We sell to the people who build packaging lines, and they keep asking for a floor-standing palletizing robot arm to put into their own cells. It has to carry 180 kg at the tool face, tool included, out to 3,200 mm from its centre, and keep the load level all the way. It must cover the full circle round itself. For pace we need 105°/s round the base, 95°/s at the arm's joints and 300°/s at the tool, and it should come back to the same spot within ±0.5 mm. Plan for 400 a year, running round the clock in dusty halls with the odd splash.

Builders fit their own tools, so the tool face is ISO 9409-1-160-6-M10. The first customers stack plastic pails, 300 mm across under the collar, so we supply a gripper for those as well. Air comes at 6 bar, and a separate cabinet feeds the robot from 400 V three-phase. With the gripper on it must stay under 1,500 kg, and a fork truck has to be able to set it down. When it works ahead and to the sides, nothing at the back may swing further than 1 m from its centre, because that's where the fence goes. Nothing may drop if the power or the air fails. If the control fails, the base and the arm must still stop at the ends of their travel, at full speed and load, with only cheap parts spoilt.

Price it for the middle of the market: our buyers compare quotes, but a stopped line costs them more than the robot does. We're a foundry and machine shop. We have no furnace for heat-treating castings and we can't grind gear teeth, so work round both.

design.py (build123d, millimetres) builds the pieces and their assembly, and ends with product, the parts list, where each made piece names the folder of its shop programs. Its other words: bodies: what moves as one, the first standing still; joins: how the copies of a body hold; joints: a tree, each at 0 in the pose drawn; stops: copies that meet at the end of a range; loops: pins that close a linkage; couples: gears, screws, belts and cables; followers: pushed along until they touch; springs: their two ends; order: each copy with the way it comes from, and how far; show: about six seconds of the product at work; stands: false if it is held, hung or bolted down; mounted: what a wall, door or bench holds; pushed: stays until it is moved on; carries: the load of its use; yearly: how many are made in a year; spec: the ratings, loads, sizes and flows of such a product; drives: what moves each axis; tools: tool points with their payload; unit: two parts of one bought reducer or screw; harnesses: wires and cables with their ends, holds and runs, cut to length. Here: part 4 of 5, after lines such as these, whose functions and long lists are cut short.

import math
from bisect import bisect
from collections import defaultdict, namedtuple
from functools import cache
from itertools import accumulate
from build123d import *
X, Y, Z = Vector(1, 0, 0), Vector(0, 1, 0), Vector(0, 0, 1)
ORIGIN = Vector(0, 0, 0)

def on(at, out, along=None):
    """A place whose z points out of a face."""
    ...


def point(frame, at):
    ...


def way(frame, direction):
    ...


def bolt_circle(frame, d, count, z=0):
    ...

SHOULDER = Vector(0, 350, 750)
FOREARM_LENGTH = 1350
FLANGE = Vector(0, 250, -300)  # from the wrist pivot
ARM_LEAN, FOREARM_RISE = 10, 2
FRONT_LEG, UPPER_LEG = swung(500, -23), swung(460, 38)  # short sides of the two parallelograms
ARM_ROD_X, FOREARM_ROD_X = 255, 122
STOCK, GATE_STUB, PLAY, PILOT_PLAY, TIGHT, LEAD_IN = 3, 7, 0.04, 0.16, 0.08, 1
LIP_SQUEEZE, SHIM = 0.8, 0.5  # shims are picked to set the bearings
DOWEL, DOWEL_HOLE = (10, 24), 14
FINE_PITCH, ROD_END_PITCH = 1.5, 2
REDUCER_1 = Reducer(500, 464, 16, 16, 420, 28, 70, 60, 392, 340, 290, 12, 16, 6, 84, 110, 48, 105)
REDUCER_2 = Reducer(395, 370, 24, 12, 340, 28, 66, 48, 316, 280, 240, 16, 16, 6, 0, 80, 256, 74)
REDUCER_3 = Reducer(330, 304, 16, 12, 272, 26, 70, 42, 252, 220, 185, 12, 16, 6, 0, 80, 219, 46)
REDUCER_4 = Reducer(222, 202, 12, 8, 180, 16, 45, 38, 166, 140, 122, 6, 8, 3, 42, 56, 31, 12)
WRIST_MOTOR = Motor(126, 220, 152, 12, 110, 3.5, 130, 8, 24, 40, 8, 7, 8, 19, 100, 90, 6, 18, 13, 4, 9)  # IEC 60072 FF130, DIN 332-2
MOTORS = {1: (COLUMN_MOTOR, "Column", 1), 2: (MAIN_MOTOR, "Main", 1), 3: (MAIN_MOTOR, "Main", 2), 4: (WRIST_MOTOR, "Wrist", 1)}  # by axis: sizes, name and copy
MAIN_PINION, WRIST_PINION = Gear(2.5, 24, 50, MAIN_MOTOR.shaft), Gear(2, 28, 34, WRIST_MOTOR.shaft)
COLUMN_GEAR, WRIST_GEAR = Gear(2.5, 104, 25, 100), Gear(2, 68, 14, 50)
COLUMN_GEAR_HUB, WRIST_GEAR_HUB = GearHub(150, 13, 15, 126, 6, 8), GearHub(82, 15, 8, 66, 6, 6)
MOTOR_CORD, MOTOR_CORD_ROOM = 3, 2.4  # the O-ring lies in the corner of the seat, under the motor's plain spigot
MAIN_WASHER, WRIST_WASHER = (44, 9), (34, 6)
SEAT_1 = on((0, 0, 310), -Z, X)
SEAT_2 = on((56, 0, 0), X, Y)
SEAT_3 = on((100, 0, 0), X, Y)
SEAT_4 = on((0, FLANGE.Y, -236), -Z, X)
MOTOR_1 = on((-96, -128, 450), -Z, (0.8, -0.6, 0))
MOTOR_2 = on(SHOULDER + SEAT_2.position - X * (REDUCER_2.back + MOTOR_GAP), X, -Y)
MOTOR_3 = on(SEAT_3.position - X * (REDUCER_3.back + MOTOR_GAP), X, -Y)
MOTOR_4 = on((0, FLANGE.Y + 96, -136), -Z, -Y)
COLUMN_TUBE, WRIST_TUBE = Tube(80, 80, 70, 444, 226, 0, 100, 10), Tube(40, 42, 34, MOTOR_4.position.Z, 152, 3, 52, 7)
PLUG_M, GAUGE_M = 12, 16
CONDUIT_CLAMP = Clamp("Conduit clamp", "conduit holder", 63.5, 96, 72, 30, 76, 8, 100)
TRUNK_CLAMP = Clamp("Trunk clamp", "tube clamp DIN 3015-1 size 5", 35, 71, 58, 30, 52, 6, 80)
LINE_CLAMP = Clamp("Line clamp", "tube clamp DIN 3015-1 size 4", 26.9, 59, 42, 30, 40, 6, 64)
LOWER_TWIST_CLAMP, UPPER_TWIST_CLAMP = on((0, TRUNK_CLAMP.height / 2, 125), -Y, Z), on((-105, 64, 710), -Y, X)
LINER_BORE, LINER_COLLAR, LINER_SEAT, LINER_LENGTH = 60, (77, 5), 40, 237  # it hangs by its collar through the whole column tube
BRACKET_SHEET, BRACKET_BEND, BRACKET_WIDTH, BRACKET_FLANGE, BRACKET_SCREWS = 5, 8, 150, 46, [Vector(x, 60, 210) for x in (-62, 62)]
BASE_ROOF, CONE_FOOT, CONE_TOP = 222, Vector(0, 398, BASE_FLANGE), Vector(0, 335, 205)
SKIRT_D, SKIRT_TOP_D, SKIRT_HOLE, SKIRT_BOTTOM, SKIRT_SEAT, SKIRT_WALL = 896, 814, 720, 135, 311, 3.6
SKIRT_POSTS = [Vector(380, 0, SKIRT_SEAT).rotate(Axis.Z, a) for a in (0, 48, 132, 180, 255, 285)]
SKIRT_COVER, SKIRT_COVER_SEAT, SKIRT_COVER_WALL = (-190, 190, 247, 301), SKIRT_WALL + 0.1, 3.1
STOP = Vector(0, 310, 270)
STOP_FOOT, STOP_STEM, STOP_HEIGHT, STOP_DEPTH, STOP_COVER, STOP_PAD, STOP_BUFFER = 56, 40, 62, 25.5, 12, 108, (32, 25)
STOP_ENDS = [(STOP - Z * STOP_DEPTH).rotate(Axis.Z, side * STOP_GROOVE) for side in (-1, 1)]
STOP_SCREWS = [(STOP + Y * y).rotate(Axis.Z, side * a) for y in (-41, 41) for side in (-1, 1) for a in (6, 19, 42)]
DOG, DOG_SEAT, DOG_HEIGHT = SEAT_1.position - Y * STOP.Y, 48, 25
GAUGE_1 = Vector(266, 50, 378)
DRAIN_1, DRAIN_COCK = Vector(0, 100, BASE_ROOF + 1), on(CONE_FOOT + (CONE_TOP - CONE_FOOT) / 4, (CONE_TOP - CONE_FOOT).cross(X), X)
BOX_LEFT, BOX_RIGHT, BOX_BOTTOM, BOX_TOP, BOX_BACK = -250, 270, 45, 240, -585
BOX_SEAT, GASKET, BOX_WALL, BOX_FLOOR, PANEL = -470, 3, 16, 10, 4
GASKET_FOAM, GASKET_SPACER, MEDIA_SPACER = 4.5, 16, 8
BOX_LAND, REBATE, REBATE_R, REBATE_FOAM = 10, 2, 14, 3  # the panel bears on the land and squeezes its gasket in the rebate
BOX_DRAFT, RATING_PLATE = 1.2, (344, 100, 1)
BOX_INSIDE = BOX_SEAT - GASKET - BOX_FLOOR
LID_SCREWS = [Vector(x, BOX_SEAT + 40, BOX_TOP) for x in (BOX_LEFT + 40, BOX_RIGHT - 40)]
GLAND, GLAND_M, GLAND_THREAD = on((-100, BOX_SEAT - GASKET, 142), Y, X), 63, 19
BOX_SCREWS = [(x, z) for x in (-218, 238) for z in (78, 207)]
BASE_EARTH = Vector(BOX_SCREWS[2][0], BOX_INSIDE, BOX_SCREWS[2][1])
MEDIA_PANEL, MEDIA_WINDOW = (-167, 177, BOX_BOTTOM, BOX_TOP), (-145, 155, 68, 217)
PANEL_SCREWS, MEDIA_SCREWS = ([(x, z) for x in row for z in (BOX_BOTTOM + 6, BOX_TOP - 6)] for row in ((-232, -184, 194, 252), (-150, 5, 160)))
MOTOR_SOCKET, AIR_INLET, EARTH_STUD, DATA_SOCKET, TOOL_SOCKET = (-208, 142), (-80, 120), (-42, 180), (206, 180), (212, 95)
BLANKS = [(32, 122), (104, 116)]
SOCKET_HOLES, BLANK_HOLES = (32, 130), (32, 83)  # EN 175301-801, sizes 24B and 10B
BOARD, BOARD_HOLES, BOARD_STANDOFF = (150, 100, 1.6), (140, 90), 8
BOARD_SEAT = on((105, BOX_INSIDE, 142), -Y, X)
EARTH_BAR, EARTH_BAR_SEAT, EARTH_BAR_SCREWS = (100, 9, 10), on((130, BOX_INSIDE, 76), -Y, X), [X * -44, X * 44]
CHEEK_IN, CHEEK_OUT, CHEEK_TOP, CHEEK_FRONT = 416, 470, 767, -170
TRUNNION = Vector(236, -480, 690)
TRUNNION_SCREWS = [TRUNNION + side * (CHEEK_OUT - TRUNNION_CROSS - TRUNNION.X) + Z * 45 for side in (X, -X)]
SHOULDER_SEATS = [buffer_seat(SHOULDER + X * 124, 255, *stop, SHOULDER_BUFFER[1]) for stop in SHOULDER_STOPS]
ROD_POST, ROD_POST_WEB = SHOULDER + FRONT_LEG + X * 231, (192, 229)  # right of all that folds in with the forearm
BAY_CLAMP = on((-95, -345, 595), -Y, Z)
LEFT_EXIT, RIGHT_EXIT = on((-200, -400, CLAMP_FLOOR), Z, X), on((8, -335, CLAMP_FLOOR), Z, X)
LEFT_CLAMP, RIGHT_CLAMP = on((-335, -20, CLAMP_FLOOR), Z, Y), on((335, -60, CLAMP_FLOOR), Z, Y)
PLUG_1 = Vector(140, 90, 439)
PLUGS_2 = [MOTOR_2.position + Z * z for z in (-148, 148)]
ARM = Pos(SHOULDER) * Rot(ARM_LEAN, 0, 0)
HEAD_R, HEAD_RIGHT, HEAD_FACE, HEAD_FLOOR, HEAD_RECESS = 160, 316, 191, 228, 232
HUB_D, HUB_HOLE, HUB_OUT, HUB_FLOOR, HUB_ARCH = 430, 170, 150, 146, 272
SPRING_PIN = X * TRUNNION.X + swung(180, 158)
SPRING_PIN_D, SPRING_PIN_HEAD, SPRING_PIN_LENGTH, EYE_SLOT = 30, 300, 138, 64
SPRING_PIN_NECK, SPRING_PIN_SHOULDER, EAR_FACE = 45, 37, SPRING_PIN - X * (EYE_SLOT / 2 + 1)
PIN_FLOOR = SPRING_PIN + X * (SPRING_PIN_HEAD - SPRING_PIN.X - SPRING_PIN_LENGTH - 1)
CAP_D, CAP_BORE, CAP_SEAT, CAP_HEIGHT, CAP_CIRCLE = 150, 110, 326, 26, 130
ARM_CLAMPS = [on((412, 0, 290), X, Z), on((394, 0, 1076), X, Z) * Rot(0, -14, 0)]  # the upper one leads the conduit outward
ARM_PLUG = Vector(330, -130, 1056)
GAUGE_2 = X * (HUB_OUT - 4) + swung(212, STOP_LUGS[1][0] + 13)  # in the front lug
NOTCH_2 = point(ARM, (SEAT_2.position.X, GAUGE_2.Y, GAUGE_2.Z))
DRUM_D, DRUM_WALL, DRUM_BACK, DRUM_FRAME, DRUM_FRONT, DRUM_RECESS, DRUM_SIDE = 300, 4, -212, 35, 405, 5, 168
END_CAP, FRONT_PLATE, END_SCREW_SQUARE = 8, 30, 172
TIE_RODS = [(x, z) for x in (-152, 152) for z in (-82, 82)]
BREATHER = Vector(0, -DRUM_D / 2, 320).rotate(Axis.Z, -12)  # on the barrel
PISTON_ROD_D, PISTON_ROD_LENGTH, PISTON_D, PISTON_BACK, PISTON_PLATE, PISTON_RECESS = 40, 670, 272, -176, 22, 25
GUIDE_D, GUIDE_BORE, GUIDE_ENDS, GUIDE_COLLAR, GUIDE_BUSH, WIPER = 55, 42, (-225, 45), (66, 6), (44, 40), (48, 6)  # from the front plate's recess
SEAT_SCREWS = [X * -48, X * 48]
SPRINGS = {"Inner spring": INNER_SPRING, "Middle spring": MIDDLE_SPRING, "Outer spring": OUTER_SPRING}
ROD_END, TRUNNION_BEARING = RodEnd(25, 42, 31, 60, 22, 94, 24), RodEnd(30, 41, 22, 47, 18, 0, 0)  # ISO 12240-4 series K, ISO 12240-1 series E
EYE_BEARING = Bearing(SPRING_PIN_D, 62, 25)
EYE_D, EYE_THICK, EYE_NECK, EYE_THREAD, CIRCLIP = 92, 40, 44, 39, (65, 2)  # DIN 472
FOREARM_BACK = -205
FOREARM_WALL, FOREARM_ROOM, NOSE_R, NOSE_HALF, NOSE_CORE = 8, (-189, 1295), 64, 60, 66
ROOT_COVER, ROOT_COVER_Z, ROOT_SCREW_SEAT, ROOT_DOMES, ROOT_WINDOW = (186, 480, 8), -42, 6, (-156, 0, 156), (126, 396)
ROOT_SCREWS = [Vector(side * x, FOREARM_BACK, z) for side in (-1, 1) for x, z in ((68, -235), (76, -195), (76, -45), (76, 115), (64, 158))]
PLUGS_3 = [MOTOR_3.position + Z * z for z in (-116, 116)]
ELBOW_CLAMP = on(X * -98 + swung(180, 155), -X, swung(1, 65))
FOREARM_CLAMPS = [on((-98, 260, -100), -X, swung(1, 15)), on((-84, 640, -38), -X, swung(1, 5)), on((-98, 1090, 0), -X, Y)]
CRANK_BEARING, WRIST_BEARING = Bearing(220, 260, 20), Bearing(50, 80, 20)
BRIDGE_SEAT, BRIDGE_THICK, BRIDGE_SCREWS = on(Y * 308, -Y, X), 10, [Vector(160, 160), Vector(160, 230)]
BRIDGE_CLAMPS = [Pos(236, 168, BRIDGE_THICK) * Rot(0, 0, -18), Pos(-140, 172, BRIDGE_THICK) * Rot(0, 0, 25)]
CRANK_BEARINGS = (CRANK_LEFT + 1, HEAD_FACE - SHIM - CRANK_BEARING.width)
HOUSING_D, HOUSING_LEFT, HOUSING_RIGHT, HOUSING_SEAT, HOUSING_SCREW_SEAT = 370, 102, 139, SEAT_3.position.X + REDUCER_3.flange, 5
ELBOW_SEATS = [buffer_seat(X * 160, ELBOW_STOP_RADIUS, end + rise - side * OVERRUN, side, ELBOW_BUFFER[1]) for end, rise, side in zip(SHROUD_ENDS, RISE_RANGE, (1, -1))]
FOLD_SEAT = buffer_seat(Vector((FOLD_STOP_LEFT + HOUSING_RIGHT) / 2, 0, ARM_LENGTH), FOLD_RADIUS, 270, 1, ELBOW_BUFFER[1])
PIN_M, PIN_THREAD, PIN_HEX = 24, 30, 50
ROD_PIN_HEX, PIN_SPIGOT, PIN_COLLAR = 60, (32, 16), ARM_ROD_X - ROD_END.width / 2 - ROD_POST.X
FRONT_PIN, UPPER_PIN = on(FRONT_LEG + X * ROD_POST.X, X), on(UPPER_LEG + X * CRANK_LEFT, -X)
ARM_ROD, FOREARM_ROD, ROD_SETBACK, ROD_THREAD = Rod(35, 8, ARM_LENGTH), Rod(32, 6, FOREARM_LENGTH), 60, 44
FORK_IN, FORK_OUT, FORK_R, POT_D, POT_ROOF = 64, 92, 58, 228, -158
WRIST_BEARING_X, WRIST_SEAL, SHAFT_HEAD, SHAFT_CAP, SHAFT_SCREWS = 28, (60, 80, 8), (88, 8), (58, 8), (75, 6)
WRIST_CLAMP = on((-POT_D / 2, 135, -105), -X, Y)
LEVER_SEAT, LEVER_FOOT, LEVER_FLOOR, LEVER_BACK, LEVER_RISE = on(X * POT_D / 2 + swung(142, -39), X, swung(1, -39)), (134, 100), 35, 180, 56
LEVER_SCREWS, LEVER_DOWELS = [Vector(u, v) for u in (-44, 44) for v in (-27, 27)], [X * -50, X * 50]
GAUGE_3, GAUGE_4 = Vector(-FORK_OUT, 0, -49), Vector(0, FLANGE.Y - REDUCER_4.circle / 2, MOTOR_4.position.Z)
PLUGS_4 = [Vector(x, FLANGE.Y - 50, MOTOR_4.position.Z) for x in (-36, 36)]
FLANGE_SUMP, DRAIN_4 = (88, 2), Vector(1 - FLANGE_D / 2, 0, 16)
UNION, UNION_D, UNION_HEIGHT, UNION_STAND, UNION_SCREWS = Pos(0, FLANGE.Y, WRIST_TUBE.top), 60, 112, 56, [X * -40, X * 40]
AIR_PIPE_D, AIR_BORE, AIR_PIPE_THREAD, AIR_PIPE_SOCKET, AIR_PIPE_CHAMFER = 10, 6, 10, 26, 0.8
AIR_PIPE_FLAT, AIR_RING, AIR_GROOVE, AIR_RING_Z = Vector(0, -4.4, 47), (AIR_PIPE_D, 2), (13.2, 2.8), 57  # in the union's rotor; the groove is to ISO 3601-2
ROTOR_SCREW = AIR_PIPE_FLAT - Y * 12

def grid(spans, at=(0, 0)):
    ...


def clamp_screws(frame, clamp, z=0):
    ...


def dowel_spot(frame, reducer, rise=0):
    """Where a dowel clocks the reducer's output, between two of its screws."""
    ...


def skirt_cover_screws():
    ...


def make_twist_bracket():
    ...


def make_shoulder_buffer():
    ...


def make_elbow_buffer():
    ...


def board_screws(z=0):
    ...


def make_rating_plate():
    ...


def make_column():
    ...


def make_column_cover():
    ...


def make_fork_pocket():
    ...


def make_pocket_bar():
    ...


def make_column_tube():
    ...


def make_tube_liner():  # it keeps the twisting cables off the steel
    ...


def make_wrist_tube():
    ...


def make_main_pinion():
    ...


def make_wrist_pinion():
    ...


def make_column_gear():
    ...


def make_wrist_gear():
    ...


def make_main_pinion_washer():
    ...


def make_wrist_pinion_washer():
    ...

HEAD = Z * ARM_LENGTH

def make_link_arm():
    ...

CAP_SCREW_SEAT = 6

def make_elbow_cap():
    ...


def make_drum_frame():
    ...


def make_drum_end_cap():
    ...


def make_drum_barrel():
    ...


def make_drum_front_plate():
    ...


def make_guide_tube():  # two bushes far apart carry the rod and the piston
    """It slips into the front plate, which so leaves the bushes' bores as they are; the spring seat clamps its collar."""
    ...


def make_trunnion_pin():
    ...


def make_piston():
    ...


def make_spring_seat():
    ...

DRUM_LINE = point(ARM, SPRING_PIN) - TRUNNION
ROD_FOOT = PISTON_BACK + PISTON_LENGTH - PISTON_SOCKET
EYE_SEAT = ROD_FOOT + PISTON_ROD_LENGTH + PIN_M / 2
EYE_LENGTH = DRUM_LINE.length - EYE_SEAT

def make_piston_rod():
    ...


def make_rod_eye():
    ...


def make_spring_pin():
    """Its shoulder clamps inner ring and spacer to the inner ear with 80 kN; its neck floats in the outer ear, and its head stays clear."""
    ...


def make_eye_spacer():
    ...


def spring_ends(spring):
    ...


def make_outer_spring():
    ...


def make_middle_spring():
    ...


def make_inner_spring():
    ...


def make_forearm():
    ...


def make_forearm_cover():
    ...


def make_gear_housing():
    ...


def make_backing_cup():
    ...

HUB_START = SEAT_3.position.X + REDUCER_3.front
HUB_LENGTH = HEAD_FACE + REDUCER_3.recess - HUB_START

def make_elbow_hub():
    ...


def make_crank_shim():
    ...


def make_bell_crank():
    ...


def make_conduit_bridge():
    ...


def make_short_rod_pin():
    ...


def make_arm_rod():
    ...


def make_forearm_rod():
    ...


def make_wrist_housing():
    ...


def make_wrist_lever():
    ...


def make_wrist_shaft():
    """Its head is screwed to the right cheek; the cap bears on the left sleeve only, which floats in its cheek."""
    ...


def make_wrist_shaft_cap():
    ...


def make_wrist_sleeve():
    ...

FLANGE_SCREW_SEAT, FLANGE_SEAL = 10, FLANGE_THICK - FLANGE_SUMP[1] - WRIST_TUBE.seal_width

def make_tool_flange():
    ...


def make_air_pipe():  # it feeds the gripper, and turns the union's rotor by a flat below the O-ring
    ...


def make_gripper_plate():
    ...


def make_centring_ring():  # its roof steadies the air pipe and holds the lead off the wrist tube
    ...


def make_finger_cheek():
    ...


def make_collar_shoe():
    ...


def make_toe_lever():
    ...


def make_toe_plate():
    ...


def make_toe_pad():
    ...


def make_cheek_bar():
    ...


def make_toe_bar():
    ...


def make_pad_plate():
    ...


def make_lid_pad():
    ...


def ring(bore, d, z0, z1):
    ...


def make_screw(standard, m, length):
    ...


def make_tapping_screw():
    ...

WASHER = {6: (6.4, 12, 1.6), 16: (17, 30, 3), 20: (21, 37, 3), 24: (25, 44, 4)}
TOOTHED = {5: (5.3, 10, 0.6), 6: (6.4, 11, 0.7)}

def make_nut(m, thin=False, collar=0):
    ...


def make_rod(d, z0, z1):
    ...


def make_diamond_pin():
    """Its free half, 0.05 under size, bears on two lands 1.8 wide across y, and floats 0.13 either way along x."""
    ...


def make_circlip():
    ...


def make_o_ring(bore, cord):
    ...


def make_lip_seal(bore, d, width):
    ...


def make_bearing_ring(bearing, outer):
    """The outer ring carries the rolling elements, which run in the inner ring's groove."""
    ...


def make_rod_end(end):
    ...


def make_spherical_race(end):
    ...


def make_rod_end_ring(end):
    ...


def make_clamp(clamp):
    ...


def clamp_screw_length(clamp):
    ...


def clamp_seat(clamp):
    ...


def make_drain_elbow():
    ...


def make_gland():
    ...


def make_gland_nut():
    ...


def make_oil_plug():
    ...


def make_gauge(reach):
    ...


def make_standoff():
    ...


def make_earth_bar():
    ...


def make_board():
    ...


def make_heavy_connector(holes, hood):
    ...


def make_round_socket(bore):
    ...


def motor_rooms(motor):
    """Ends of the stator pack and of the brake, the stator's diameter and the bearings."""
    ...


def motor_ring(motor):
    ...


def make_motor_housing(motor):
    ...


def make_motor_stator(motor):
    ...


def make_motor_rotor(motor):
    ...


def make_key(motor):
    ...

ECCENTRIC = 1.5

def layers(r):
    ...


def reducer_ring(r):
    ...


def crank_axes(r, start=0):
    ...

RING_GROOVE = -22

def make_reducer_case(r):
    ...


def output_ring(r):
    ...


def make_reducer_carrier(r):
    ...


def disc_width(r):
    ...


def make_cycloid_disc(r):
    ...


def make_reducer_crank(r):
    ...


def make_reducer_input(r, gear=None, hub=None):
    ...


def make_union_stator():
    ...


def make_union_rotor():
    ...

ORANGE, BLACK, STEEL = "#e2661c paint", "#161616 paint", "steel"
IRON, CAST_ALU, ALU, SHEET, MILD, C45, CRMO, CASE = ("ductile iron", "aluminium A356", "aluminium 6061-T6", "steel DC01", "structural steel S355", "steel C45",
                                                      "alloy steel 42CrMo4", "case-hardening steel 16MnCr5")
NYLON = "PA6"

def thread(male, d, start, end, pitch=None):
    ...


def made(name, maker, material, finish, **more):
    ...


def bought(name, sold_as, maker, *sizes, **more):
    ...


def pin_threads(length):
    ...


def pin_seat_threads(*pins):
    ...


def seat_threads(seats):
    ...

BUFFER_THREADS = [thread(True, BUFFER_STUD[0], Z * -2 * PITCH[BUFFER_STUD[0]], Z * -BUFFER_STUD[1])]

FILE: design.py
made("Resolver board", make_board, "FR4", "green")
made("Column", make_column, IRON, ORANGE, threads=pin_seat_threads(on(ROD_POST, X)) + seat_threads(SHOULDER_SEATS))
made("Column cover", make_column_cover, "stainless steel 304", "stainless steel")
made("Fork pocket", make_fork_pocket, MILD, "#d6d6d0 paint")
made("Shoulder buffer", make_shoulder_buffer, NYLON, "black plastic", threads=BUFFER_THREADS)
made("Column tube", make_column_tube, C45, STEEL)
made("Wrist tube", make_wrist_tube, C45, STEEL)
made("Main pinion", make_main_pinion, CASE, STEEL)
made("Wrist pinion", make_wrist_pinion, CASE, STEEL)
made("Column gear", make_column_gear, CASE, STEEL)
made("Wrist gear", make_wrist_gear, CASE, STEEL)
made("Large end washer", make_main_pinion_washer, C45, "blackened steel")
made("Small end washer", make_wrist_pinion_washer, C45, "blackened steel")
made("Link arm", make_link_arm, CAST_ALU, ORANGE, threads=[thread(False, PIN_M, PIN_FLOOR, PIN_FLOOR - X * PIN_THREAD), *seat_threads([FOLD_SEAT])])
made("Elbow cap", make_elbow_cap, "acetal (POM)", "#242424 plastic")
made("Drum frame", make_drum_frame, IRON, BLACK, threads=[thread(False, 16, (x, DRUM_FRAME, z), (x, DRUM_FRAME - 32, z)) for x, z in TIE_RODS])
made("Drum end cap", make_drum_end_cap, MILD, BLACK)
made("Drum barrel", make_drum_barrel, MILD, BLACK)
made("Drum front plate", make_drum_front_plate, MILD, BLACK)
made("Guide tube", make_guide_tube, MILD, "blackened steel")
made("Spring seat", make_spring_seat, ALU, "aluminium")
made("Trunnion pin", make_trunnion_pin, CRMO, "blackened steel")
made("Piston", make_piston, ALU, "aluminium")
made("Piston rod", make_piston_rod, "hardened shaft steel", STEEL)
made("Rod eye", make_rod_eye, MILD, BLACK)
made("Eye pin", make_spring_pin, CRMO, "blackened steel", threads=pin_threads(SPRING_PIN_LENGTH))
made("Eye spacer", make_eye_spacer, C45, STEEL)
made("Gear housing", make_gear_housing, IRON, ORANGE)
made("Outer spring", make_outer_spring, "spring steel", "blackened steel")
made("Middle spring", make_middle_spring, "spring steel", "blackened steel")
made("Inner spring", make_inner_spring, "spring steel", "blackened steel")
made("Forearm", make_forearm, CAST_ALU, BLACK)
made("Forearm cover", make_forearm_cover, CAST_ALU, BLACK)
made("Conduit bridge", make_conduit_bridge, MILD, BLACK)
made("Elbow buffer", make_elbow_buffer, NYLON, "black plastic", threads=BUFFER_THREADS)
made("Backing cup", make_backing_cup, ALU, "aluminium")
made("Elbow hub", make_elbow_hub, C45, "blackened steel")
made("Crank shim", make_crank_shim, "stainless steel 304", "stainless steel")
made("Bell crank", make_bell_crank, CAST_ALU, BLACK, threads=pin_seat_threads(FRONT_PIN, UPPER_PIN) + seat_threads(ELBOW_SEATS))
made("Wrist lever", make_wrist_lever, CAST_ALU, BLACK, threads=pin_seat_threads(UPPER_PIN))
made("Short rod pin", make_short_rod_pin, CRMO, "blackened steel", threads=pin_threads(PIN_SPIGOT[1]))
made("Arm rod", make_arm_rod, MILD, BLACK)
made("Forearm rod", make_forearm_rod, MILD, BLACK)
made("Wrist housing", make_wrist_housing, CAST_ALU, ORANGE)
made("Wrist shaft", make_wrist_shaft, CRMO, "blackened steel")
made("Wrist shaft cap", make_wrist_shaft_cap, C45, "blackened steel")
made("Wrist sleeve", make_wrist_sleeve, C45, STEEL)
made("Tool flange", make_tool_flange, C45, "blackened steel")
made("Air pipe", make_air_pipe, "stainless steel 304", "stainless steel", threads=[thread(True, AIR_PIPE_D, ORIGIN, Z * AIR_PIPE_THREAD, 1)])
made("Gripper plate", make_gripper_plate, ALU, "aluminium")
made("Centring ring", make_centring_ring, ALU, "aluminium")
made("Finger cheek", make_finger_cheek, ALU, "aluminium")
made("Pad plate", make_pad_plate, ALU, "aluminium")
made("Lid pad", make_lid_pad, "foam", "#7a2424 plastic")
made("Pocket bar", make_pocket_bar, MILD, "#d6d6d0 paint")
made("Twist bracket", make_twist_bracket, MILD, "zinc steel")
made("Tube liner", make_tube_liner, "acetal (POM)", "black plastic")
made("Rating plate", make_rating_plate, "aluminium 5052-H32", "aluminium")
made("Collar shoe", make_collar_shoe, ALU, "aluminium")
made("Toe lever", make_toe_lever, ALU, "aluminium")
made("Toe plate", make_toe_plate, ALU, "aluminium")
made("Toe pad", make_toe_pad, "foam", "black rubber")
made("Cheek bar", make_cheek_bar, ALU, "aluminium")
made("Toe bar", make_toe_bar, ALU, "aluminium")


def screw(m, length, standard="ISO4762"):
    kind = {"ISO4762": "Screw", "ISO10642": "Countersunk screw", "ISO4026": "Set screw"}[standard]
    return bought(f"{kind} M{m}x{length}", f"{standard} M{m}x{length}", make_screw, standard, m, length, finish="zinc steel")


def nut(m):
    return bought(f"Nut M{m}", f"ISO4032 M{m}", make_nut, m)


def thin_nut(m, pitch):
    return bought(f"Thin nut M{m}", f"ISO4035 M{m}x{pitch}", make_nut, m, True)


def washer(m):
    return bought(f"Washer M{m}", f"ISO7089 M{m}", ring, *WASHER[m][:2], 0, WASHER[m][2])


def toothed_washer(m):
    return bought(f"Toothed washer M{m}", f"toothed lock washer DIN 6797 A {TOOTHED[m][0]}", ring, *TOOTHED[m][:2], 0, TOOTHED[m][2], material="spring steel", finish="zinc steel")


def dowel(length=DOWEL[1], name="Dowel"):
    return bought(name, f"ISO2338 {DOWEL[0]}x{length}", make_rod, DOWEL[0], 0, length)


def o_ring(bore, cord):
    return bought(f"O ring {bore}x{cord}", f"ORING {bore}x{cord}", make_o_ring, bore, cord)


def lip_seal(bore, d, width):
    return bought(f"Lip seal {bore}", f"radial shaft seal DIN 3760 {bore} x {d} x {width}", make_lip_seal, bore - LIP_SQUEEZE, d, width, material="rubber FKM", finish="black rubber", grams=d // 2)


# ======== Places and order of assembly
ELBOW = point(ARM, HEAD)
FOREARM, CRANK = Pos(ELBOW) * Rot(FOREARM_RISE, 0, 0), Pos(ELBOW)
WRIST = Pos(point(FOREARM, Y * FOREARM_LENGTH))
TOOL = WRIST * Pos(FLANGE)
DRUM = Pos(TRUNNION) * Rot(math.degrees(math.atan2(DRUM_LINE.Z, DRUM_LINE.Y)), 0, 0)
PANELS = on(Y * BOX_BACK, -Y, X)
MEDIA = PANELS * Pos(0, 0, PANEL + GASKET)
DRAIN_ELBOW = on(DRAIN_1, -Z, Y)

PLACES, BODIES, JOINS = defaultdict(list), defaultdict(list, base=[]), []


def fit(name, body, *places):
    """Places copies of a piece on a body and gives their names."""
    copies = [f"{name}-{len(PLACES[name]) + k + 1}" for k in range(len(places))]
    PLACES[name] += places
    BODIES[body] += copies
    return copies


def put(copies, side=None, travel=80):
    return {"put": copies, "from": list(side), "travel": travel} if side else {"put": copies}


def aside(name, steps, side=None, travel=200):
    return [{"group": name, "steps": steps}, put([f"@{name}"], side, travel)]


def join(copies, other, how):
    JOINS.extend([copy, other, how] for copy in copies)
    return copies


def driven(name, body, frame, points, out, travel=100):
    """Fits screws, plugs or nuts at points of a frame, from the side that they face."""
    return put(fit(name, body, *(frame * on(p, out) for p in points)), way(frame, out), travel)


def clamp_steps(clamp, body, frame):
    name = bought(clamp.name, f"{clamp.kind}, {clamp.bore} mm, two halves", make_clamp, clamp, material="PA6", finish="black plastic")
    return [put(fit(name, body, frame), way(frame, Z), 25),
            driven(screw(clamp.m, clamp_screw_length(clamp)), body, frame, clamp_screws(Location(), clamp, clamp_seat(clamp)), Z, clamp.height + 10)]


def plug_step(body, frame, points, out):
    name = bought("Oil plug", "magnetic screw plug DIN 908 M12x1.5 with seal", make_oil_plug, material="steel", finish="zinc steel", threads=[thread(True, PLUG_M, ORIGIN, Z * -10, FINE_PITCH)])
    return driven(name, body, frame, points, out, 20)


def dowel_step(body, seat, out, *points):
    """Dowels pressed half way into a face of the seat."""
    return put(join(fit(dowel(), body, *(on(p - out * DOWEL[1] / 2, out) for p in points)), seat, "press"), out, 30)


def diamond_step(body, seat, out, at, partner):
    """A relieved pin clocks a piece that a pilot or a dowel at partner locates."""
    name = bought("Diamond pin", f"relieved (diamond) locating pin with collar, {DOWEL[0]} p6 x {DOWEL[1]}, head 9.95, hardened and ground", make_diamond_pin, material="steel", finish=STEEL)
    return put(join(fit(name, body, on(at - out * DOWEL[1] / 2, out, out.cross(partner - at).cross(out))), seat, "press"), out, 30)


def round_fitting(name, sold_as, bore=0):
    return bought(name, sold_as, make_round_socket, bore, material="brass", finish="nickel", grams=70, threads=[thread(True, 20, ORIGIN, Z * -18, FINE_PITCH)])


def gauge_step(body, frame, at, out, reach):
    name = bought(f"Gauge cartridge {reach}", f"mastering gauge cartridge M16x1.5, pin {reach}, with cap", make_gauge, reach, material="steel", finish="zinc steel",
                  threads=[thread(True, GAUGE_M, ORIGIN, Z * -12, FINE_PITCH)])
    return driven(name, body, frame, [at], out, reach + 5)


def bearing(name, sold_as, size, frame, inner_body, outer_body):
    return [fit(bought(f"{name} {side} ring", sold_as, make_bearing_ring, size, side == "outer", material="bearing steel 100Cr6", finish=STEEL), body, frame)[0]
            for side, body in (("inner", inner_body), ("outer", outer_body))]


def motor_steps(axis, body, frame):
    motor, kind, _ = MOTORS[axis]
    size, gear, plate = ("Wrist", WRIST_PINION, WRIST_WASHER) if axis == 4 else ("Main", MAIN_PINION, MAIN_WASHER)
    sold_as = f"AC servomotor {motor.size} square, shaft sealed, 400 V, {motor.rated} Nm rated, {motor.peak} Nm peak, 4500 rpm at most, with 24 V holding brake of {motor.brake} Nm, resolver and winding sensor"
    _, brake, _, race = motor_rooms(motor)
    rotor, back, end = f"rotor {axis}", motor.cap_length - motor.length, motor.shaft_length

    def part(name, share, finish, maker, *sizes, **more):
        return bought(f"{kind} motor {name}", sold_as, maker, *sizes, material="steel", finish=finish, grams=round(motor.kg * 10 * share), **more)

    unit = (fit(part("housing", 24, BLACK, make_motor_housing, motor), body, frame)
            + fit(part("stator", 40, "copper", make_motor_stator, motor), body, frame)
            + fit(part("bearing", 1, STEEL, ring, race.bore + 0.06, race.d, 0, race.width), body, frame * Pos(0, 0, -4 - race.width), frame * Pos(0, 0, back - 10))
            + fit(part("brake", 11, "blackened steel", ring, race.bore + 1, 0.84 * motor.cap, *brake), body, frame)
            + fit(part("resolver", 1, "copper", ring, 17, 52, 10 - motor.length, 32 - motor.length), body, frame)
            + fit(part("rotor", 22, STEEL, make_motor_rotor, motor, threads=[thread(False, motor.end_screw, Z * (end - 0.5), Z * (end - motor.end_depth))]), rotor, frame))
    steps = [put(unit),
             put(fit(bought(f"{size} key", f"parallel key DIN 6885 A {motor.key} x {motor.key_height}", make_key, motor, material=C45, finish=STEEL), rotor, frame), way(frame, X), 20),
             put(fit(f"{size} pinion", rotor, frame * Pos(0, 0, end - gear.width)), way(frame, Z)),
             put(fit("Small end washer" if axis == 4 else "Large end washer", rotor, frame * Pos(0, 0, end)), way(frame, Z)),
             driven(screw(motor.end_screw, 20 if axis == 4 else 30, "ISO10642"), rotor, frame, [Z * (end + plate[1] - 0.1)], Z),
             put(fit(o_ring(*motor_ring(motor)), body, frame * Pos(0, 0, motor.spigot_height + MOTOR_CORD_ROOM / 2)), way(frame, Z))]
    return [*aside(f"motor {axis}", steps, way(frame, -Z), 500),
            driven(screw(motor.m, 25 if axis == 4 else 30), body, frame, bolt_circle(Location(), motor.circle, 4, -motor.flange), -Z, 40)]


def reducer_steps(axis, r, body, frame, output_body, output_frame, screw_length, gear=None, hub=None, gear_name=None, motor=None, housing=()):
    sold_as = f"cycloidal reducer {r.d} mm, {r.ratio}:1, {'hollow, ' * bool(r.hollow)}with angular-contact main bearings"
    at, out = layers(r), way(frame, Z)

    def part(name, share, maker, *sizes, finish=STEEL, material="steel", **more):
        return bought(f"Reducer {axis} {name}", sold_as, maker, *sizes, material=material, finish=finish, grams=round(r.kg * 10 * share), **more)

    input_frame, input_body, input_threads = frame, f"rotor {axis}", []
    if gear:
        toward = motor.position - frame.position
        input_frame, input_body = on(frame.position, out, (toward.X, toward.Y, 0)) * Rot(0, 0, 180 / gear.teeth), f"gear {axis}"
        input_threads = [thread(False, hub.m, p, p + Z * (hub.rise + 2)) for p in bolt_circle(Location(), hub.circle, hub.screws, -r.back - hub.rise)]
    output_threads = [thread(False, r.out_m, p, p - Z * (2 * r.out_m - 2)) for p in bolt_circle(Location(), r.out_circle, r.out_screws, r.front)]
    unit = (fit(part("case", 28, make_reducer_case, r, finish=BLACK if axis == 4 else ORANGE), body, frame)
            + fit(part("main bearing", 3, ring, r.output - PILOT_PLAY / 2, r.bore, 0, at.bearing), body, frame * Pos(0, 0, at.rear), frame * Pos(0, 0, at.front))
            + fit(part("seal", 0.2, make_lip_seal, r.output - LIP_SQUEEZE, r.bore, 10, finish="black rubber", material="rubber FKM"), body, frame * Pos(0, 0, r.front - r.recess - 3) * Rot(180, 0, 0))
            + fit(part("carrier", 40, make_reducer_carrier, r, threads=output_threads), output_body, output_frame)
            + fit(part("crank", 1.7, make_reducer_crank, r), output_body, *(output_frame * Pos(p) for p in crank_axes(r)))
            + fit(part("cycloid disc", 8.5 if r.hollow else 9.7, make_cycloid_disc, r), output_body,
                  *(output_frame * Pos(side * ECCENTRIC, 0, at.discs + 0.2 + k * disc_width(r)) for k, side in enumerate((1, -1))))
            + fit(part("input gear", 4 if r.hollow else 1, make_reducer_input, r, gear, hub, threads=input_threads), input_body, input_frame))
    steps = [put(unit), put(fit(o_ring(*reducer_ring(r)), body, frame * Pos(0, 0, RING_GROOVE)), -out, 120)]
    if gear:
        seat = input_frame * Pos(0, 0, -r.back - hub.rise) * Rot(180, 0, 0)
        steps += [put(fit(gear_name, input_body, seat), -out),
                  driven(screw(hub.m, 25 if axis == 1 else 20), input_body, seat, bolt_circle(Location(), hub.circle, hub.screws, hub.web), Z),
                  put(fit(o_ring(*output_ring(r)), output_body, output_frame * Pos(0, 0, r.front - 1.2)), out)]
    screws = bolt_circle(Location(), r.circle, r.screws, r.flange + (HOUSING_SCREW_SEAT if housing else 0))
    return [*aside(f"reducer {axis}", steps, out, 260), *housing, driven(screw(r.m, screw_length), body, frame, screws, Z)]


def output_screws(r, frame, floor, length):
    """Hardened washers spread the heads' load on the link arm's aluminium."""
    return [driven(name, "link arm", frame, bolt_circle(Location(), r.out_circle, r.out_screws, floor + rise), Z, 240)
            for name, rise in ((washer(r.out_m), 0), (screw(r.out_m, length), WASHER[r.out_m][2]))]


def rod_steps(name, body, start, end, bodies, side):
    """A levelling rod with its two rod ends, slid onto its pins from one side."""
    sold_as, frames = "sealed heavy-duty rod end ISO 12240-4 K, 25 mm, M24x2 male, tempered steel, 118 kN static", [on(start, end - start, X), on(end, start - end, X)]
    head = bought("Rod end", sold_as, make_rod_end, ROD_END, material="steel", finish="blackened steel", threads=[thread(True, ROD_END.m, Z * 38, Z * ROD_END.length, ROD_END_PITCH)])
    ball = bought("Rod end inner ring", sold_as, make_rod_end_ring, ROD_END, material="bearing steel 100Cr6", finish=STEEL)
    steps, closing = [put(fit(name, body, frames[0]))], []
    for k, (frame, pin_body) in enumerate(zip(frames, bodies)):
        steps += aside(f"{body} end {k + 1}", [put(fit(head, body, frame) + fit(ball, pin_body, frame)),
                                               driven(thin_nut(ROD_END.m, ROD_END_PITCH), body, frame, [Z * (ROD_SETBACK - ROD_END.m / 2)], Z)], way(frame, -Z), 80)
        face = on(frame.position + side * ROD_END.width / 2, side)
        closing += [put(fit("Small end washer", pin_body, face), side, 10),
                    driven(screw(WRIST_MOTOR.end_screw, 20, "ISO10642"), pin_body, face, [Z * (WRIST_WASHER[1] - 0.1)], Z, 22)]
    return [*aside(body, steps, side, 33), *closing]

def base_steps():
    elbow = bought("Drain elbow", "swivel elbow M12x1.5 for a 10 mm hose", make_drain_elbow, material="brass", finish="nickel", grams=45, threads=[thread(True, PLUG_M, ORIGIN, Z * -10, FINE_PITCH)])
    tapping = bought("Tapping screw", "TAPPING 4.2x9.5", make_tapping_screw, finish="zinc steel")
    floor, tube = Pos(0, 0, STOP.Z - STOP_DEPTH), Pos(0, 0, COLUMN_TUBE.top - COLUMN_TUBE.length)
    return [put(fit("Base", "base", Location())),
            put(fit(elbow, "base", DRAIN_ELBOW), -Z, 20),
            put(fit(round_fitting("Drain cock", "bulkhead oil drain valve M20x1.5 with cap, for a 10 mm hose"), "base", DRAIN_COCK), way(DRAIN_COCK, Z), 30),
            diamond_step("base", "Base-1", Z, dowel_spot(SEAT_1, REDUCER_1), ORIGIN), dowel_step("base", "Base-1", Z, *STOP_ENDS),
            put(fit("Stop buffer", "base", floor * Pos(0, 0, STOP_BUFFER[1]) * Rot(0, 180, 0), floor), Z),
            put(fit("Trailing stop", "trailing stop", Pos(STOP - Z * (STOP_DEPTH - 0.1))), Z),
            put(fit("Stop cover", "base", Pos(0, 0, STOP.Z)), Z),
            driven(screw(12, 30), "base", Pos(0, 0, STOP_COVER), STOP_SCREWS, Z),
            put(fit("Left skirt", "base", Location()), -X, 460), put(fit("Right skirt", "base", Location()), X, 460),
            put(fit("Duct lid", "base", Pos(0, 0, BOX_TOP)), -Y, 160),
            driven(screw(5, 10), "base", Pos(0, 0, 2), LID_SCREWS, Z),
            driven(washer(6), "base", Pos(0, 0, SKIRT_WALL), SKIRT_POSTS, Z),
            driven(screw(6, 16), "base", Pos(0, 0, SKIRT_WALL + WASHER[6][2]), SKIRT_POSTS, Z),
            put(fit("Skirt cover", "base", Location()), -Y),
            *(driven(tapping, "base", frame, [Z * SKIRT_COVER_WALL], Z, 30) for frame in skirt_cover_screws()),
            *aside("column", [put(fit("Column", "column", Location())),
                              put(join(fit("Stop dog", "column", Pos(DOG)), "Column-1", "press"), -Z),
                              put(join(fit("Column tube", "column", tube), "Column-1", "press"), -Z, 200),
                              {"put": join(fit("Tube liner", "column", on(Z * MOTOR_1.position.Z, -Z)), "Column tube-1", "press"), "path": [[0, 0, LINER_LENGTH + 8], [-100, -100, 0], [0, 0, 600]]},
                              *reducer_steps(1, REDUCER_1, "column", SEAT_1, "base", SEAT_1, 55, COLUMN_GEAR, COLUMN_GEAR_HUB, "Column gear", MOTOR_1)], Z),
            driven(screw(16, 50), "base", SEAT_1, bolt_circle(Location(), REDUCER_1.out_circle, REDUCER_1.out_screws, SEAT_1.position.Z - BASE_ROOF - 1), Z),
            put(join(fit(lip_seal(COLUMN_TUBE.d, COLUMN_TUBE.seal, COLUMN_TUBE.seal_width), "base", Pos(0, 0, DRAIN_1.Z + 1)), "Base-1", "press"), -Z),
            put(fit("Twist bracket", "base", Location()), -Z),
            driven(screw(8, 16), "base", Pos(0, 0, -BRACKET_SHEET), BRACKET_SCREWS, -Z),
            *clamp_steps(TRUNK_CLAMP, "base", LOWER_TWIST_CLAMP)]


def column_steps():
    return [*clamp_steps(TRUNK_CLAMP, "column", UPPER_TWIST_CLAMP), *clamp_steps(TRUNK_CLAMP, "column", BAY_CLAMP),
            *(step for frame in (LEFT_EXIT, LEFT_CLAMP, RIGHT_EXIT, RIGHT_CLAMP) for step in clamp_steps(CONDUIT_CLAMP, "column", frame)),
            plug_step("column", Location(), [PLUG_1], Z), plug_step("column", Location(), PLUGS_2, -X), gauge_step("column", Location(), GAUGE_1, Z, 72),
            *motor_steps(1, "column", MOTOR_1),
            *reducer_steps(2, REDUCER_2, "column", Pos(SHOULDER) * SEAT_2, "link arm", ARM * SEAT_2, 50),
            *motor_steps(2, "column", MOTOR_2),
            *(put(fit("Shoulder buffer", "column", seat), way(seat, Z), 20) for seat in SHOULDER_SEATS),
            put(fit("Short rod pin", "column", on(ROD_POST, X)), X),
            *aside("link arm", [put(fit("Link arm", "link arm", ARM)), diamond_step("link arm", "Link arm-1", -X, dowel_spot(ARM * SEAT_2, REDUCER_2), SHOULDER)], X, 400),
            *output_screws(REDUCER_2, ARM * SEAT_2, HUB_FLOOR - SEAT_2.position.X, 70),
            gauge_step("link arm", ARM, GAUGE_2, X, round(GAUGE_2.X - NOTCH_2.X - 1)),
            driven(screw(12, 12, "ISO4026"), "link arm", ARM, [ARM_PLUG], -Y, 30),
            put(fit("Elbow buffer", "link arm", ARM * FOLD_SEAT), way(ARM * FOLD_SEAT, Z), 20),
            *(step for frame in ARM_CLAMPS for step in clamp_steps(CONDUIT_CLAMP, "link arm", ARM * frame))]


def forearm_steps():
    head, sold_as = ARM * Pos(HEAD), "sealed thin-section angular-contact bearing 220 x 260 x 20"
    crank = [put(fit("Bell crank", "bell crank", CRANK)),
             *(put(bearing("Crank bearing", sold_as, CRANK_BEARING, CRANK * on(X * x, X), "link arm", "bell crank"), side) for x, side in zip(CRANK_BEARINGS, (-X, X))),
             put(fit("Elbow hub", "link arm", head * on(X * HUB_START, X, Y)), -X),
             put(join(fit(dowel(80, "Hub dowel"), "link arm", on(dowel_spot(head * SEAT_3, REDUCER_3, (HUB_LENGTH - 80) / 2), X)), "Elbow hub-1", "press"), X),
             *(put(fit("Elbow buffer", "bell crank", CRANK * seat), way(seat, Z), 20) for seat in ELBOW_SEATS),
             put(fit("Crank shim", "link arm", head * on(X * HEAD_FACE, -X)), X),
             *(put(fit("Short rod pin", "bell crank", CRANK * pin), way(pin, Z)) for pin in (FRONT_PIN, UPPER_PIN))]
    for k in (1, 2):
        join([f"Crank bearing outer ring-{k}"], "Bell crank-1", "press")
        join([f"Wrist bearing outer ring-{k}"], "Forearm-1", "press")
    steps = [put(fit("Forearm", "forearm", FOREARM)),
             {"put": fit("Backing cup", "forearm", FOREARM * MOTOR_3), "path": [list(way(FOREARM, move)) for move in (X * -41, Z * -45, Y * -420)]},
             *reducer_steps(3, REDUCER_3, "forearm", FOREARM * SEAT_3, "link arm", head * SEAT_3, 65, housing=[put(fit("Gear housing", "forearm", FOREARM), X)]),
             plug_step("forearm", FOREARM, PLUGS_3, -X),
             *motor_steps(3, "forearm", FOREARM * MOTOR_3),
             put(fit("Forearm cover", "forearm", FOREARM * on((0, FOREARM_BACK, ROOT_COVER_Z), -Y, X)), way(FOREARM, -Y)),
             driven(screw(8, 20), "forearm", FOREARM * Pos(0, -ROOT_SCREW_SEAT), ROOT_SCREWS, -Y),
             *(step for frame in (ELBOW_CLAMP, *FOREARM_CLAMPS) for step in clamp_steps(LINE_CLAMP, "forearm", FOREARM * frame))]
    for side in (X, -X):
        steps += [put(bearing("Wrist bearing", "tapered roller bearing 32010, 50 x 80 x 20", WRIST_BEARING, WRIST * on(side * WRIST_BEARING_X, side), "wrist", "forearm"), side),
                  put(join(fit(lip_seal(*WRIST_SEAL), "forearm", WRIST * on(side * (NOSE_HALF - 2), -side)), "Forearm-1", "press"), side)]
    cap, seat = head * on(X * CAP_SEAT, X, Y), CRANK * BRIDGE_SEAT
    bridge = [put(fit("Conduit bridge", "bell crank", seat)), *(step for frame in BRIDGE_CLAMPS for step in clamp_steps(CONDUIT_CLAMP, "bell crank", seat * frame))]
    return [*aside("forearm", [*steps, *aside("bell crank", crank, X)], -X),
            *output_screws(REDUCER_3, head * SEAT_3, HEAD_FLOOR - SEAT_3.position.X, 110),
            put(fit("Elbow cap", "link arm", cap), X),
            driven(screw(5, 16), "link arm", cap, bolt_circle(Location(), CAP_CIRCLE, 4, CAP_SCREW_SEAT), Z),
            {"group": "conduit bridge", "steps": bridge}, {"put": ["@conduit bridge"], "path": [list(Y * -4), list(Z * 200)]},
            driven(screw(10, 30), "bell crank", seat * Pos(0, 0, BRIDGE_THICK), BRIDGE_SCREWS, Z, 40)]


def wrist_steps():
    sold_as = "rotary union for air, 6 mm bore, 10 bar, with a slip ring of 7 ways, 2 A"
    stator = bought("Rotary union stator", sold_as, make_union_stator, material="aluminium", finish="aluminium", grams=320)
    rotor = bought("Rotary union rotor", sold_as, make_union_rotor, material="aluminium", finish="aluminium", grams=240, threads=[thread(False, 5, ROTOR_SCREW - Y, AIR_PIPE_FLAT - Y)])
    steps = [put(fit("Wrist housing", "wrist", WRIST)),
             put(join(fit("Wrist tube", "wrist", WRIST * Pos(0, FLANGE.Y, WRIST_TUBE.top - WRIST_TUBE.length)), "Wrist housing-1", "press"), Z, 170),
             *reducer_steps(4, REDUCER_4, "wrist", WRIST * SEAT_4, "flange", WRIST * SEAT_4, 30, WRIST_GEAR, WRIST_GEAR_HUB, "Wrist gear", WRIST * MOTOR_4),
             *aside("tool flange", [put(fit("Tool flange", "flange", TOOL)), dowel_step("flange", "Tool flange-1", Z, dowel_spot(WRIST * SEAT_4, REDUCER_4)),
                                    put(join(fit(lip_seal(WRIST_TUBE.d, WRIST_TUBE.seal, WRIST_TUBE.seal_width), "flange", TOOL * Pos(0, 0, FLANGE_SEAL)), "Tool flange-1", "press"), Z),
                                    plug_step("flange", TOOL, [DRAIN_4], -X)], -Z),
             driven(screw(8, 25), "flange", TOOL, bolt_circle(Location(), REDUCER_4.out_circle, REDUCER_4.out_screws, FLANGE_SCREW_SEAT), -Z),
             plug_step("wrist", WRIST, PLUGS_4, Z), gauge_step("wrist", WRIST, GAUGE_4, Z, 134),
             *aside("rotary union", [put(fit(stator, "wrist", WRIST * UNION) + fit(rotor, "flange", WRIST * UNION)),
                                     put(fit(o_ring(*AIR_RING), "flange", WRIST * UNION * Pos(0, 0, AIR_RING_Z)), -Z)], Z),
             driven(screw(6, 16), "wrist", WRIST * UNION * Pos(0, 0, 5), UNION_SCREWS, Z),
             *motor_steps(4, "wrist", WRIST * MOTOR_4),
             *clamp_steps(LINE_CLAMP, "wrist", WRIST * WRIST_CLAMP)]
    seat = WRIST * LEVER_SEAT
    pins = [point(seat, p) for p in LEVER_DOWELS]
    return [*aside("wrist", steps, Y, 400),
            *(put(fit("Wrist sleeve", "wrist", WRIST * on(side * FORK_OUT, -side)), side) for side in (X, -X)),
            put(fit("Wrist shaft", "wrist", WRIST * on(X * FORK_OUT, -X, Y)), X, 220),
            driven(screw(6, 20), "wrist", WRIST, bolt_circle(on(X * FORK_OUT, X, Y), *SHAFT_SCREWS, SHAFT_HEAD[1]), X),
            driven(bought("Wrist shim", f"shim ring DIN 988 10 x 16 x {SHIM}", ring, 10.1, 16, 0, SHIM, material="steel", finish=STEEL), "wrist", WRIST, [X * (SHIM - FORK_OUT)], -X),
            put(fit("Wrist shaft cap", "wrist", WRIST * on(X * -FORK_OUT, -X)), -X),
            driven(screw(10, 30, "ISO10642"), "wrist", WRIST, [X * -(FORK_OUT + SHAFT_CAP[1] - 0.1)], -X),
            gauge_step("wrist", WRIST, GAUGE_3, -X, 31),
            *rod_steps("Arm rod", "arm rod", *(p + FRONT_LEG + X * ARM_ROD_X for p in (SHOULDER, ELBOW)), ("column", "bell crank"), X),
            dowel_step("wrist", "Wrist housing-1", X, pins[0]), diamond_step("wrist", "Wrist housing-1", X, pins[1], pins[0]),
            *aside("wrist lever", [put(fit("Wrist lever", "wrist", WRIST)), put(fit("Short rod pin", "wrist", WRIST * UPPER_PIN), -X)], X),
            *(driven(name, "wrist", seat * Pos(0, 0, LEVER_FLOOR + rise), LEVER_SCREWS, Z) for name, rise in ((washer(16), 0), (screw(16, 70), WASHER[16][2]))),
            *rod_steps("Forearm rod", "forearm rod", *(p + UPPER_LEG + X * FOREARM_ROD_X for p in (ELBOW, WRIST.position)), ("bell crank", "wrist"), -X)]


def drum_steps():
    ahead, axis = way(DRUM, Y), lambda y: DRUM * on(Y * y, Y, X)
    front, recess, tie_length = DRUM_FRONT + FRONT_PLATE, DRUM_FRONT + DRUM_RECESS, 455
    sold_as = "sealed maintenance-free spherical plain bearing ISO 12240-1 E, 30 x 47 x 22, hard chrome on PTFE fabric"
    race = bought("Trunnion bearing outer ring", sold_as, make_spherical_race, TRUNNION_BEARING, material="bearing steel 100Cr6", finish=STEEL)
    ball = bought("Trunnion bearing inner ring", sold_as, make_rod_end_ring, TRUNNION_BEARING, material="bearing steel 100Cr6", finish=STEEL)
    bush = bought("Guide bush", "self-lubricating PTFE-lined bush ISO 3547, 40 x 44 x 40", ring, PISTON_ROD_D + 0.08, GUIDE_BUSH[0] + TIGHT, 0, GUIDE_BUSH[1], material="phosphor bronze", finish="bronze")
    wiper = bought("Rod wiper", "rod wiper with metal case, 40 x 48 x 6", make_lip_seal, PISTON_ROD_D - LIP_SQUEEZE, *WIPER, material="rubber NBR", finish="black rubber", grams=8)
    circlip = bought("Circlip", "retaining ring for bores DIN 472, 62 x 2", make_circlip, material="spring steel", finish="blackened steel")
    breather = bought("Breather", "breather plug M12x1.5 with sintered filter", make_oil_plug, material="steel", finish="blackened steel", threads=[thread(True, PLUG_M, ORIGIN, Z * -10, FINE_PITCH)])
    guide = [put(fit("Drum front plate", "drum", DRUM * on(Y * front, -Y, X))),
             put(fit("Guide tube", "drum", axis(recess)), -ahead),
             *(put(join(fit(name, "drum", axis(recess + y)), "Guide tube-1", "press"), side)
               for name, y, side in ((bush, GUIDE_ENDS[0], -ahead), (bush, GUIDE_ENDS[1] - WIPER[1] - GUIDE_BUSH[1], ahead), (wiper, GUIDE_ENDS[1] - WIPER[1], ahead))),
             put(fit("Spring seat", "drum", DRUM * on(Y * recess, -Y, X)), -ahead, 260),
             driven(screw(8, 40), "drum", DRUM * on(Y * front, -Y, X), SEAT_SCREWS, -Z)]
    pin = DRUM * on(Y * DRUM_LINE.length, X, -Z)
    eye = [put(fit("Rod eye", "piston", pin * Pos(0, 0, -EYE_THICK / 2))),
           put(bearing("Eye bearing", "sealed spherical roller bearing 22206, 30 x 62 x 25, greased for life", EYE_BEARING, pin * Pos(0, 0, -EYE_BEARING.width / 2), "link arm", "piston"), X),
           put(join(fit(circlip, "piston", pin * Pos(0, 0, EYE_BEARING.width / 2)), "Rod eye-1", "snap"), X),
           put(fit("Eye spacer", "link arm", ARM * on(EAR_FACE, X)), -X),
           driven(bought("Eye stud", f"ROD M{PIN_M}x90", make_rod, PIN_M, -90, 0), "piston", pin, [Y * (EYE_THREAD - EYE_LENGTH - 90)], -Y),
           driven(bought("Eye lock nut", f"ISO4035 M{PIN_M}", make_nut, PIN_M, True), "piston", DRUM, [Y * EYE_SEAT], -Y)]
    join(["Eye bearing outer ring-1"], "Rod eye-1", "press")
    steps = [put(fit("Drum frame", "drum", DRUM)),
             *(put(join(fit(race, "drum", at), "Drum frame-1", "press") + fit(ball, "column", at), side)
               for side in (X, -X) for at in [DRUM * Pos(side * (DRUM_SIDE - TRUNNION_BEARING.head_width / 2))]),
             driven(bought("Tie rod", f"ROD M16x{tie_length}", make_rod, 16, -tie_length, 0, finish="blackened steel"), "drum", DRUM, [(x, DRUM_FRAME - 30 + tie_length, z) for x, z in TIE_RODS], Y),
             *aside("piston", [put(fit("Piston rod", "piston", axis(ROD_FOOT))), put(fit("Piston", "piston", axis(PISTON_BACK)), -ahead),
                               driven(washer(20), "piston", DRUM, [Y * (PISTON_BACK + PISTON_RECESS)], -Y),
                               driven(screw(20, 80), "piston", DRUM, [Y * (PISTON_BACK + PISTON_RECESS - WASHER[20][2])], -Y)], ahead, 700),
             *(put(fit(name, "drum", axis(spring_ends(spring)[0] + 0.15)), ahead, 780) for name, spring in SPRINGS.items()),
             put(fit("Drum barrel", "drum", axis(DRUM_FRAME - DRUM_RECESS)), ahead, 600),
             driven(breather, "drum", axis(DRUM_FRAME - DRUM_RECESS), [BREATHER], Vector(BREATHER.X, BREATHER.Y).normalized(), 20),
             # a press holds the plate down on the springs, and a jack draws the rod out to its pin
             *aside("front plate", guide, ahead, 420),
             driven(washer(16), "drum", DRUM, [(x, front, z) for x, z in TIE_RODS], Y),
             driven(bought("Lock nut M16", "ISO7040 M16", make_nut, 16, False, 4.8), "drum", DRUM, [(x, front + WASHER[16][2], z) for x, z in TIE_RODS], Y),
             *aside("rod eye", eye, ahead, 80),
             put(fit("Drum end cap", "drum", DRUM * on(Y * DRUM_BACK, -Y, X)), -ahead),
             driven(screw(10, 25), "drum", DRUM, [(x, DRUM_BACK - END_CAP, z) for x, z in grid((END_SCREW_SQUARE,) * 2)], -Y)]
    return [{"group": "drum", "steps": steps}, {"put": ["@drum"], "path": [list(X * 3), list(ahead * -700)]},
            *(put(fit("Trunnion pin", "column", on(TRUNNION + side * (CHEEK_OUT - TRUNNION.X), -side, Z)), side, 90) for side in (X, -X)),
            driven(screw(12, 40), "column", Location(), TRUNNION_SCREWS, Z),
            put(fit("Eye pin", "link arm", ARM * on(SPRING_PIN + X * (SPRING_PIN_HEAD - SPRING_PIN.X), X)), X, 220)]


def box_steps():
    face = lambda at, panel=PANELS: panel * Pos(*at, PANEL)
    roof = Pos(sum(MEDIA_PANEL[:2]) / 2, BOX_BACK - STOCK, BOX_TOP) * Rot(BOX_DRAFT, 0, 0)
    standoff = bought("Standoff", f"hexagon standoff M3 x {BOARD_STANDOFF}, male-female", make_standoff, material="brass", finish="brass",
                      threads=[thread(True, 3, ORIGIN, Z * -6), thread(False, 3, Z * BOARD_STANDOFF, Z * (BOARD_STANDOFF - 6))])
    power = bought("Motor connector", "modular heavy-duty connector size 24B, 12 poles 690 V 40 A + 8 brake poles + PE, IP65, with hood", make_heavy_connector, SOCKET_HOLES, 84,
                   material="aluminium", finish="aluminium", grams=620)
    gland = bought("Trunk gland", "cable gland M63x1.5, IP65, with a sealing insert for the cables", make_gland, material="PA6", finish="black plastic", grams=90,
                   threads=[thread(True, GLAND_M, ORIGIN, Z * -GLAND_THREAD, FINE_PITCH)])
    gland_nut = bought("Gland nut", "gland lock nut M63x1.5", make_gland_nut, material="PA6", finish="black plastic", grams=10, threads=[thread(False, GLAND_M, ORIGIN, Z * 7, FINE_PITCH)])
    blank = bought("Blanking cover", "blanking cover with seal for a size 10B heavy-duty cut-out", make_heavy_connector, BLANK_HOLES, 24, material="PA6", finish="black plastic", grams=60)
    spacer = bought("Gasket spacer", f"spacer ring 8.4 x {GASKET_SPACER} x {GASKET}", ring, 8.4, GASKET_SPACER, 0, GASKET, material="steel", finish="zinc steel")
    bar = bought("Earth bar", "earth bar with 7 screw terminals to 10 mm2", make_earth_bar, material="brass", finish="brass")
    media_spacer = bought("Media spacer", f"spacer ring 5.3 x {MEDIA_SPACER} x {GASKET}", ring, 5.3, MEDIA_SPACER, 0, GASKET, material="steel", finish="zinc steel")

    def round_socket(name, sold_as, at, panel=PANELS, bore=0):
        return [put(fit(round_fitting(name, f"{sold_as}, M20x1.5 with seal", bore), "base", face(at, panel)), -Y), driven(thin_nut(20, FINE_PITCH), "base", panel, [(*at, 0)], -Z)]

    def panel_screws(panel, spots, length):  # the washers bite through the paint and earth the panel
        return [driven(name, "base", panel, [(x, z, PANEL + rise) for x, z in spots], Z) for name, rise in ((toothed_washer(5), 0), (screw(5, length), TOOTHED[5][2]))]

    return [put(fit("Box gasket", "base", on(Y * BOX_SEAT, -Y, X)), -Y),
            driven(spacer, "base", Location(), [(x, BOX_SEAT, z) for x, z in BOX_SCREWS], -Y),
            *aside("box", [put(fit("Connection box", "base", Location())), put(fit(gland, "base", GLAND), Y), driven(gland_nut, "base", GLAND, [Z * -BOX_FLOOR], -Z, 140)], -Y),
            driven(screw(8, 25), "base", Location(), [p for x, z in BOX_SCREWS if (p := Vector(x, BOX_INSIDE, z)) != BASE_EARTH], -Y, 140),
            driven(bought("Base earth screw", "ISO4762 M8x25", make_screw, "ISO4762", 8, 25), "base", Location(), [BASE_EARTH], -Y, 140),
            put(fit(bar, "base", EARTH_BAR_SEAT), -Y, 140),
            driven(screw(4, 16), "base", EARTH_BAR_SEAT * Pos(0, 0, EARTH_BAR[2]), EARTH_BAR_SCREWS, Z, 140),
            driven(standoff, "base", Location(), board_screws(), -Y, 140),
            put(fit("Resolver board", "base", BOARD_SEAT * Pos(0, 0, BOARD_STANDOFF)), -Y, 140),
            driven(screw(3, 6), "base", Location(), board_screws(BOARD_STANDOFF + BOARD[2]), -Y, 140),
            put(join(fit("Rating plate", "base", roof * Pos(0, RATING_PLATE[1] / 2 + 3 * STOCK)), "Connection box-1", "glue"), Z, 20),
            put(fit("Panel gasket", "base", PANELS * Pos(0, 0, -REBATE)), -Y),
            *aside("connector panel", [put(fit("Connector panel", "base", PANELS)), put(fit(power, "base", face(MOTOR_SOCKET)), -Y),
                                       driven(screw(4, 8), "base", face(MOTOR_SOCKET), [(x, y, 4) for x, y in grid(SOCKET_HOLES)], Z),
                                       *round_socket("Data socket", "M23 panel socket, 12 poles", DATA_SOCKET), *round_socket("Tool socket", "M23 panel socket, 7 poles", TOOL_SOCKET)], -Y),
            *panel_screws(PANELS, PANEL_SCREWS, 12),
            put(fit("Media gasket", "base", face((0, 0))), -Y),
            driven(media_spacer, "base", PANELS, [(x, z, PANEL) for x, z in MEDIA_SCREWS], Z),
            *aside("media panel", [put(fit("Media panel", "base", MEDIA)), put(fit(blank, "base", *(face(at, MEDIA) for at in BLANKS)), -Y),
                                   driven(screw(4, 8), "base", MEDIA, [(x, y, PANEL + 4) for at in BLANKS for x, y in grid(BLANK_HOLES, at)], Z),
                                   *round_socket("Air inlet", "push-in bulkhead fitting for an 8 mm hose", AIR_INLET, MEDIA, AIR_BORE),
                                   driven(bought("Earth stud", "ISO4762 M6x25", make_screw, "ISO4762", 6, 25), "base", MEDIA, [(*EARTH_STUD, 0)], -Z),
                                   driven(toothed_washer(6), "base", MEDIA, [(*EARTH_STUD, PANEL)], Z), driven(nut(6), "base", MEDIA, [(*EARTH_STUD, PANEL + TOOTHED[6][2])], Z)], -Y),
            *panel_screws(MEDIA, MEDIA_SCREWS, 20)]
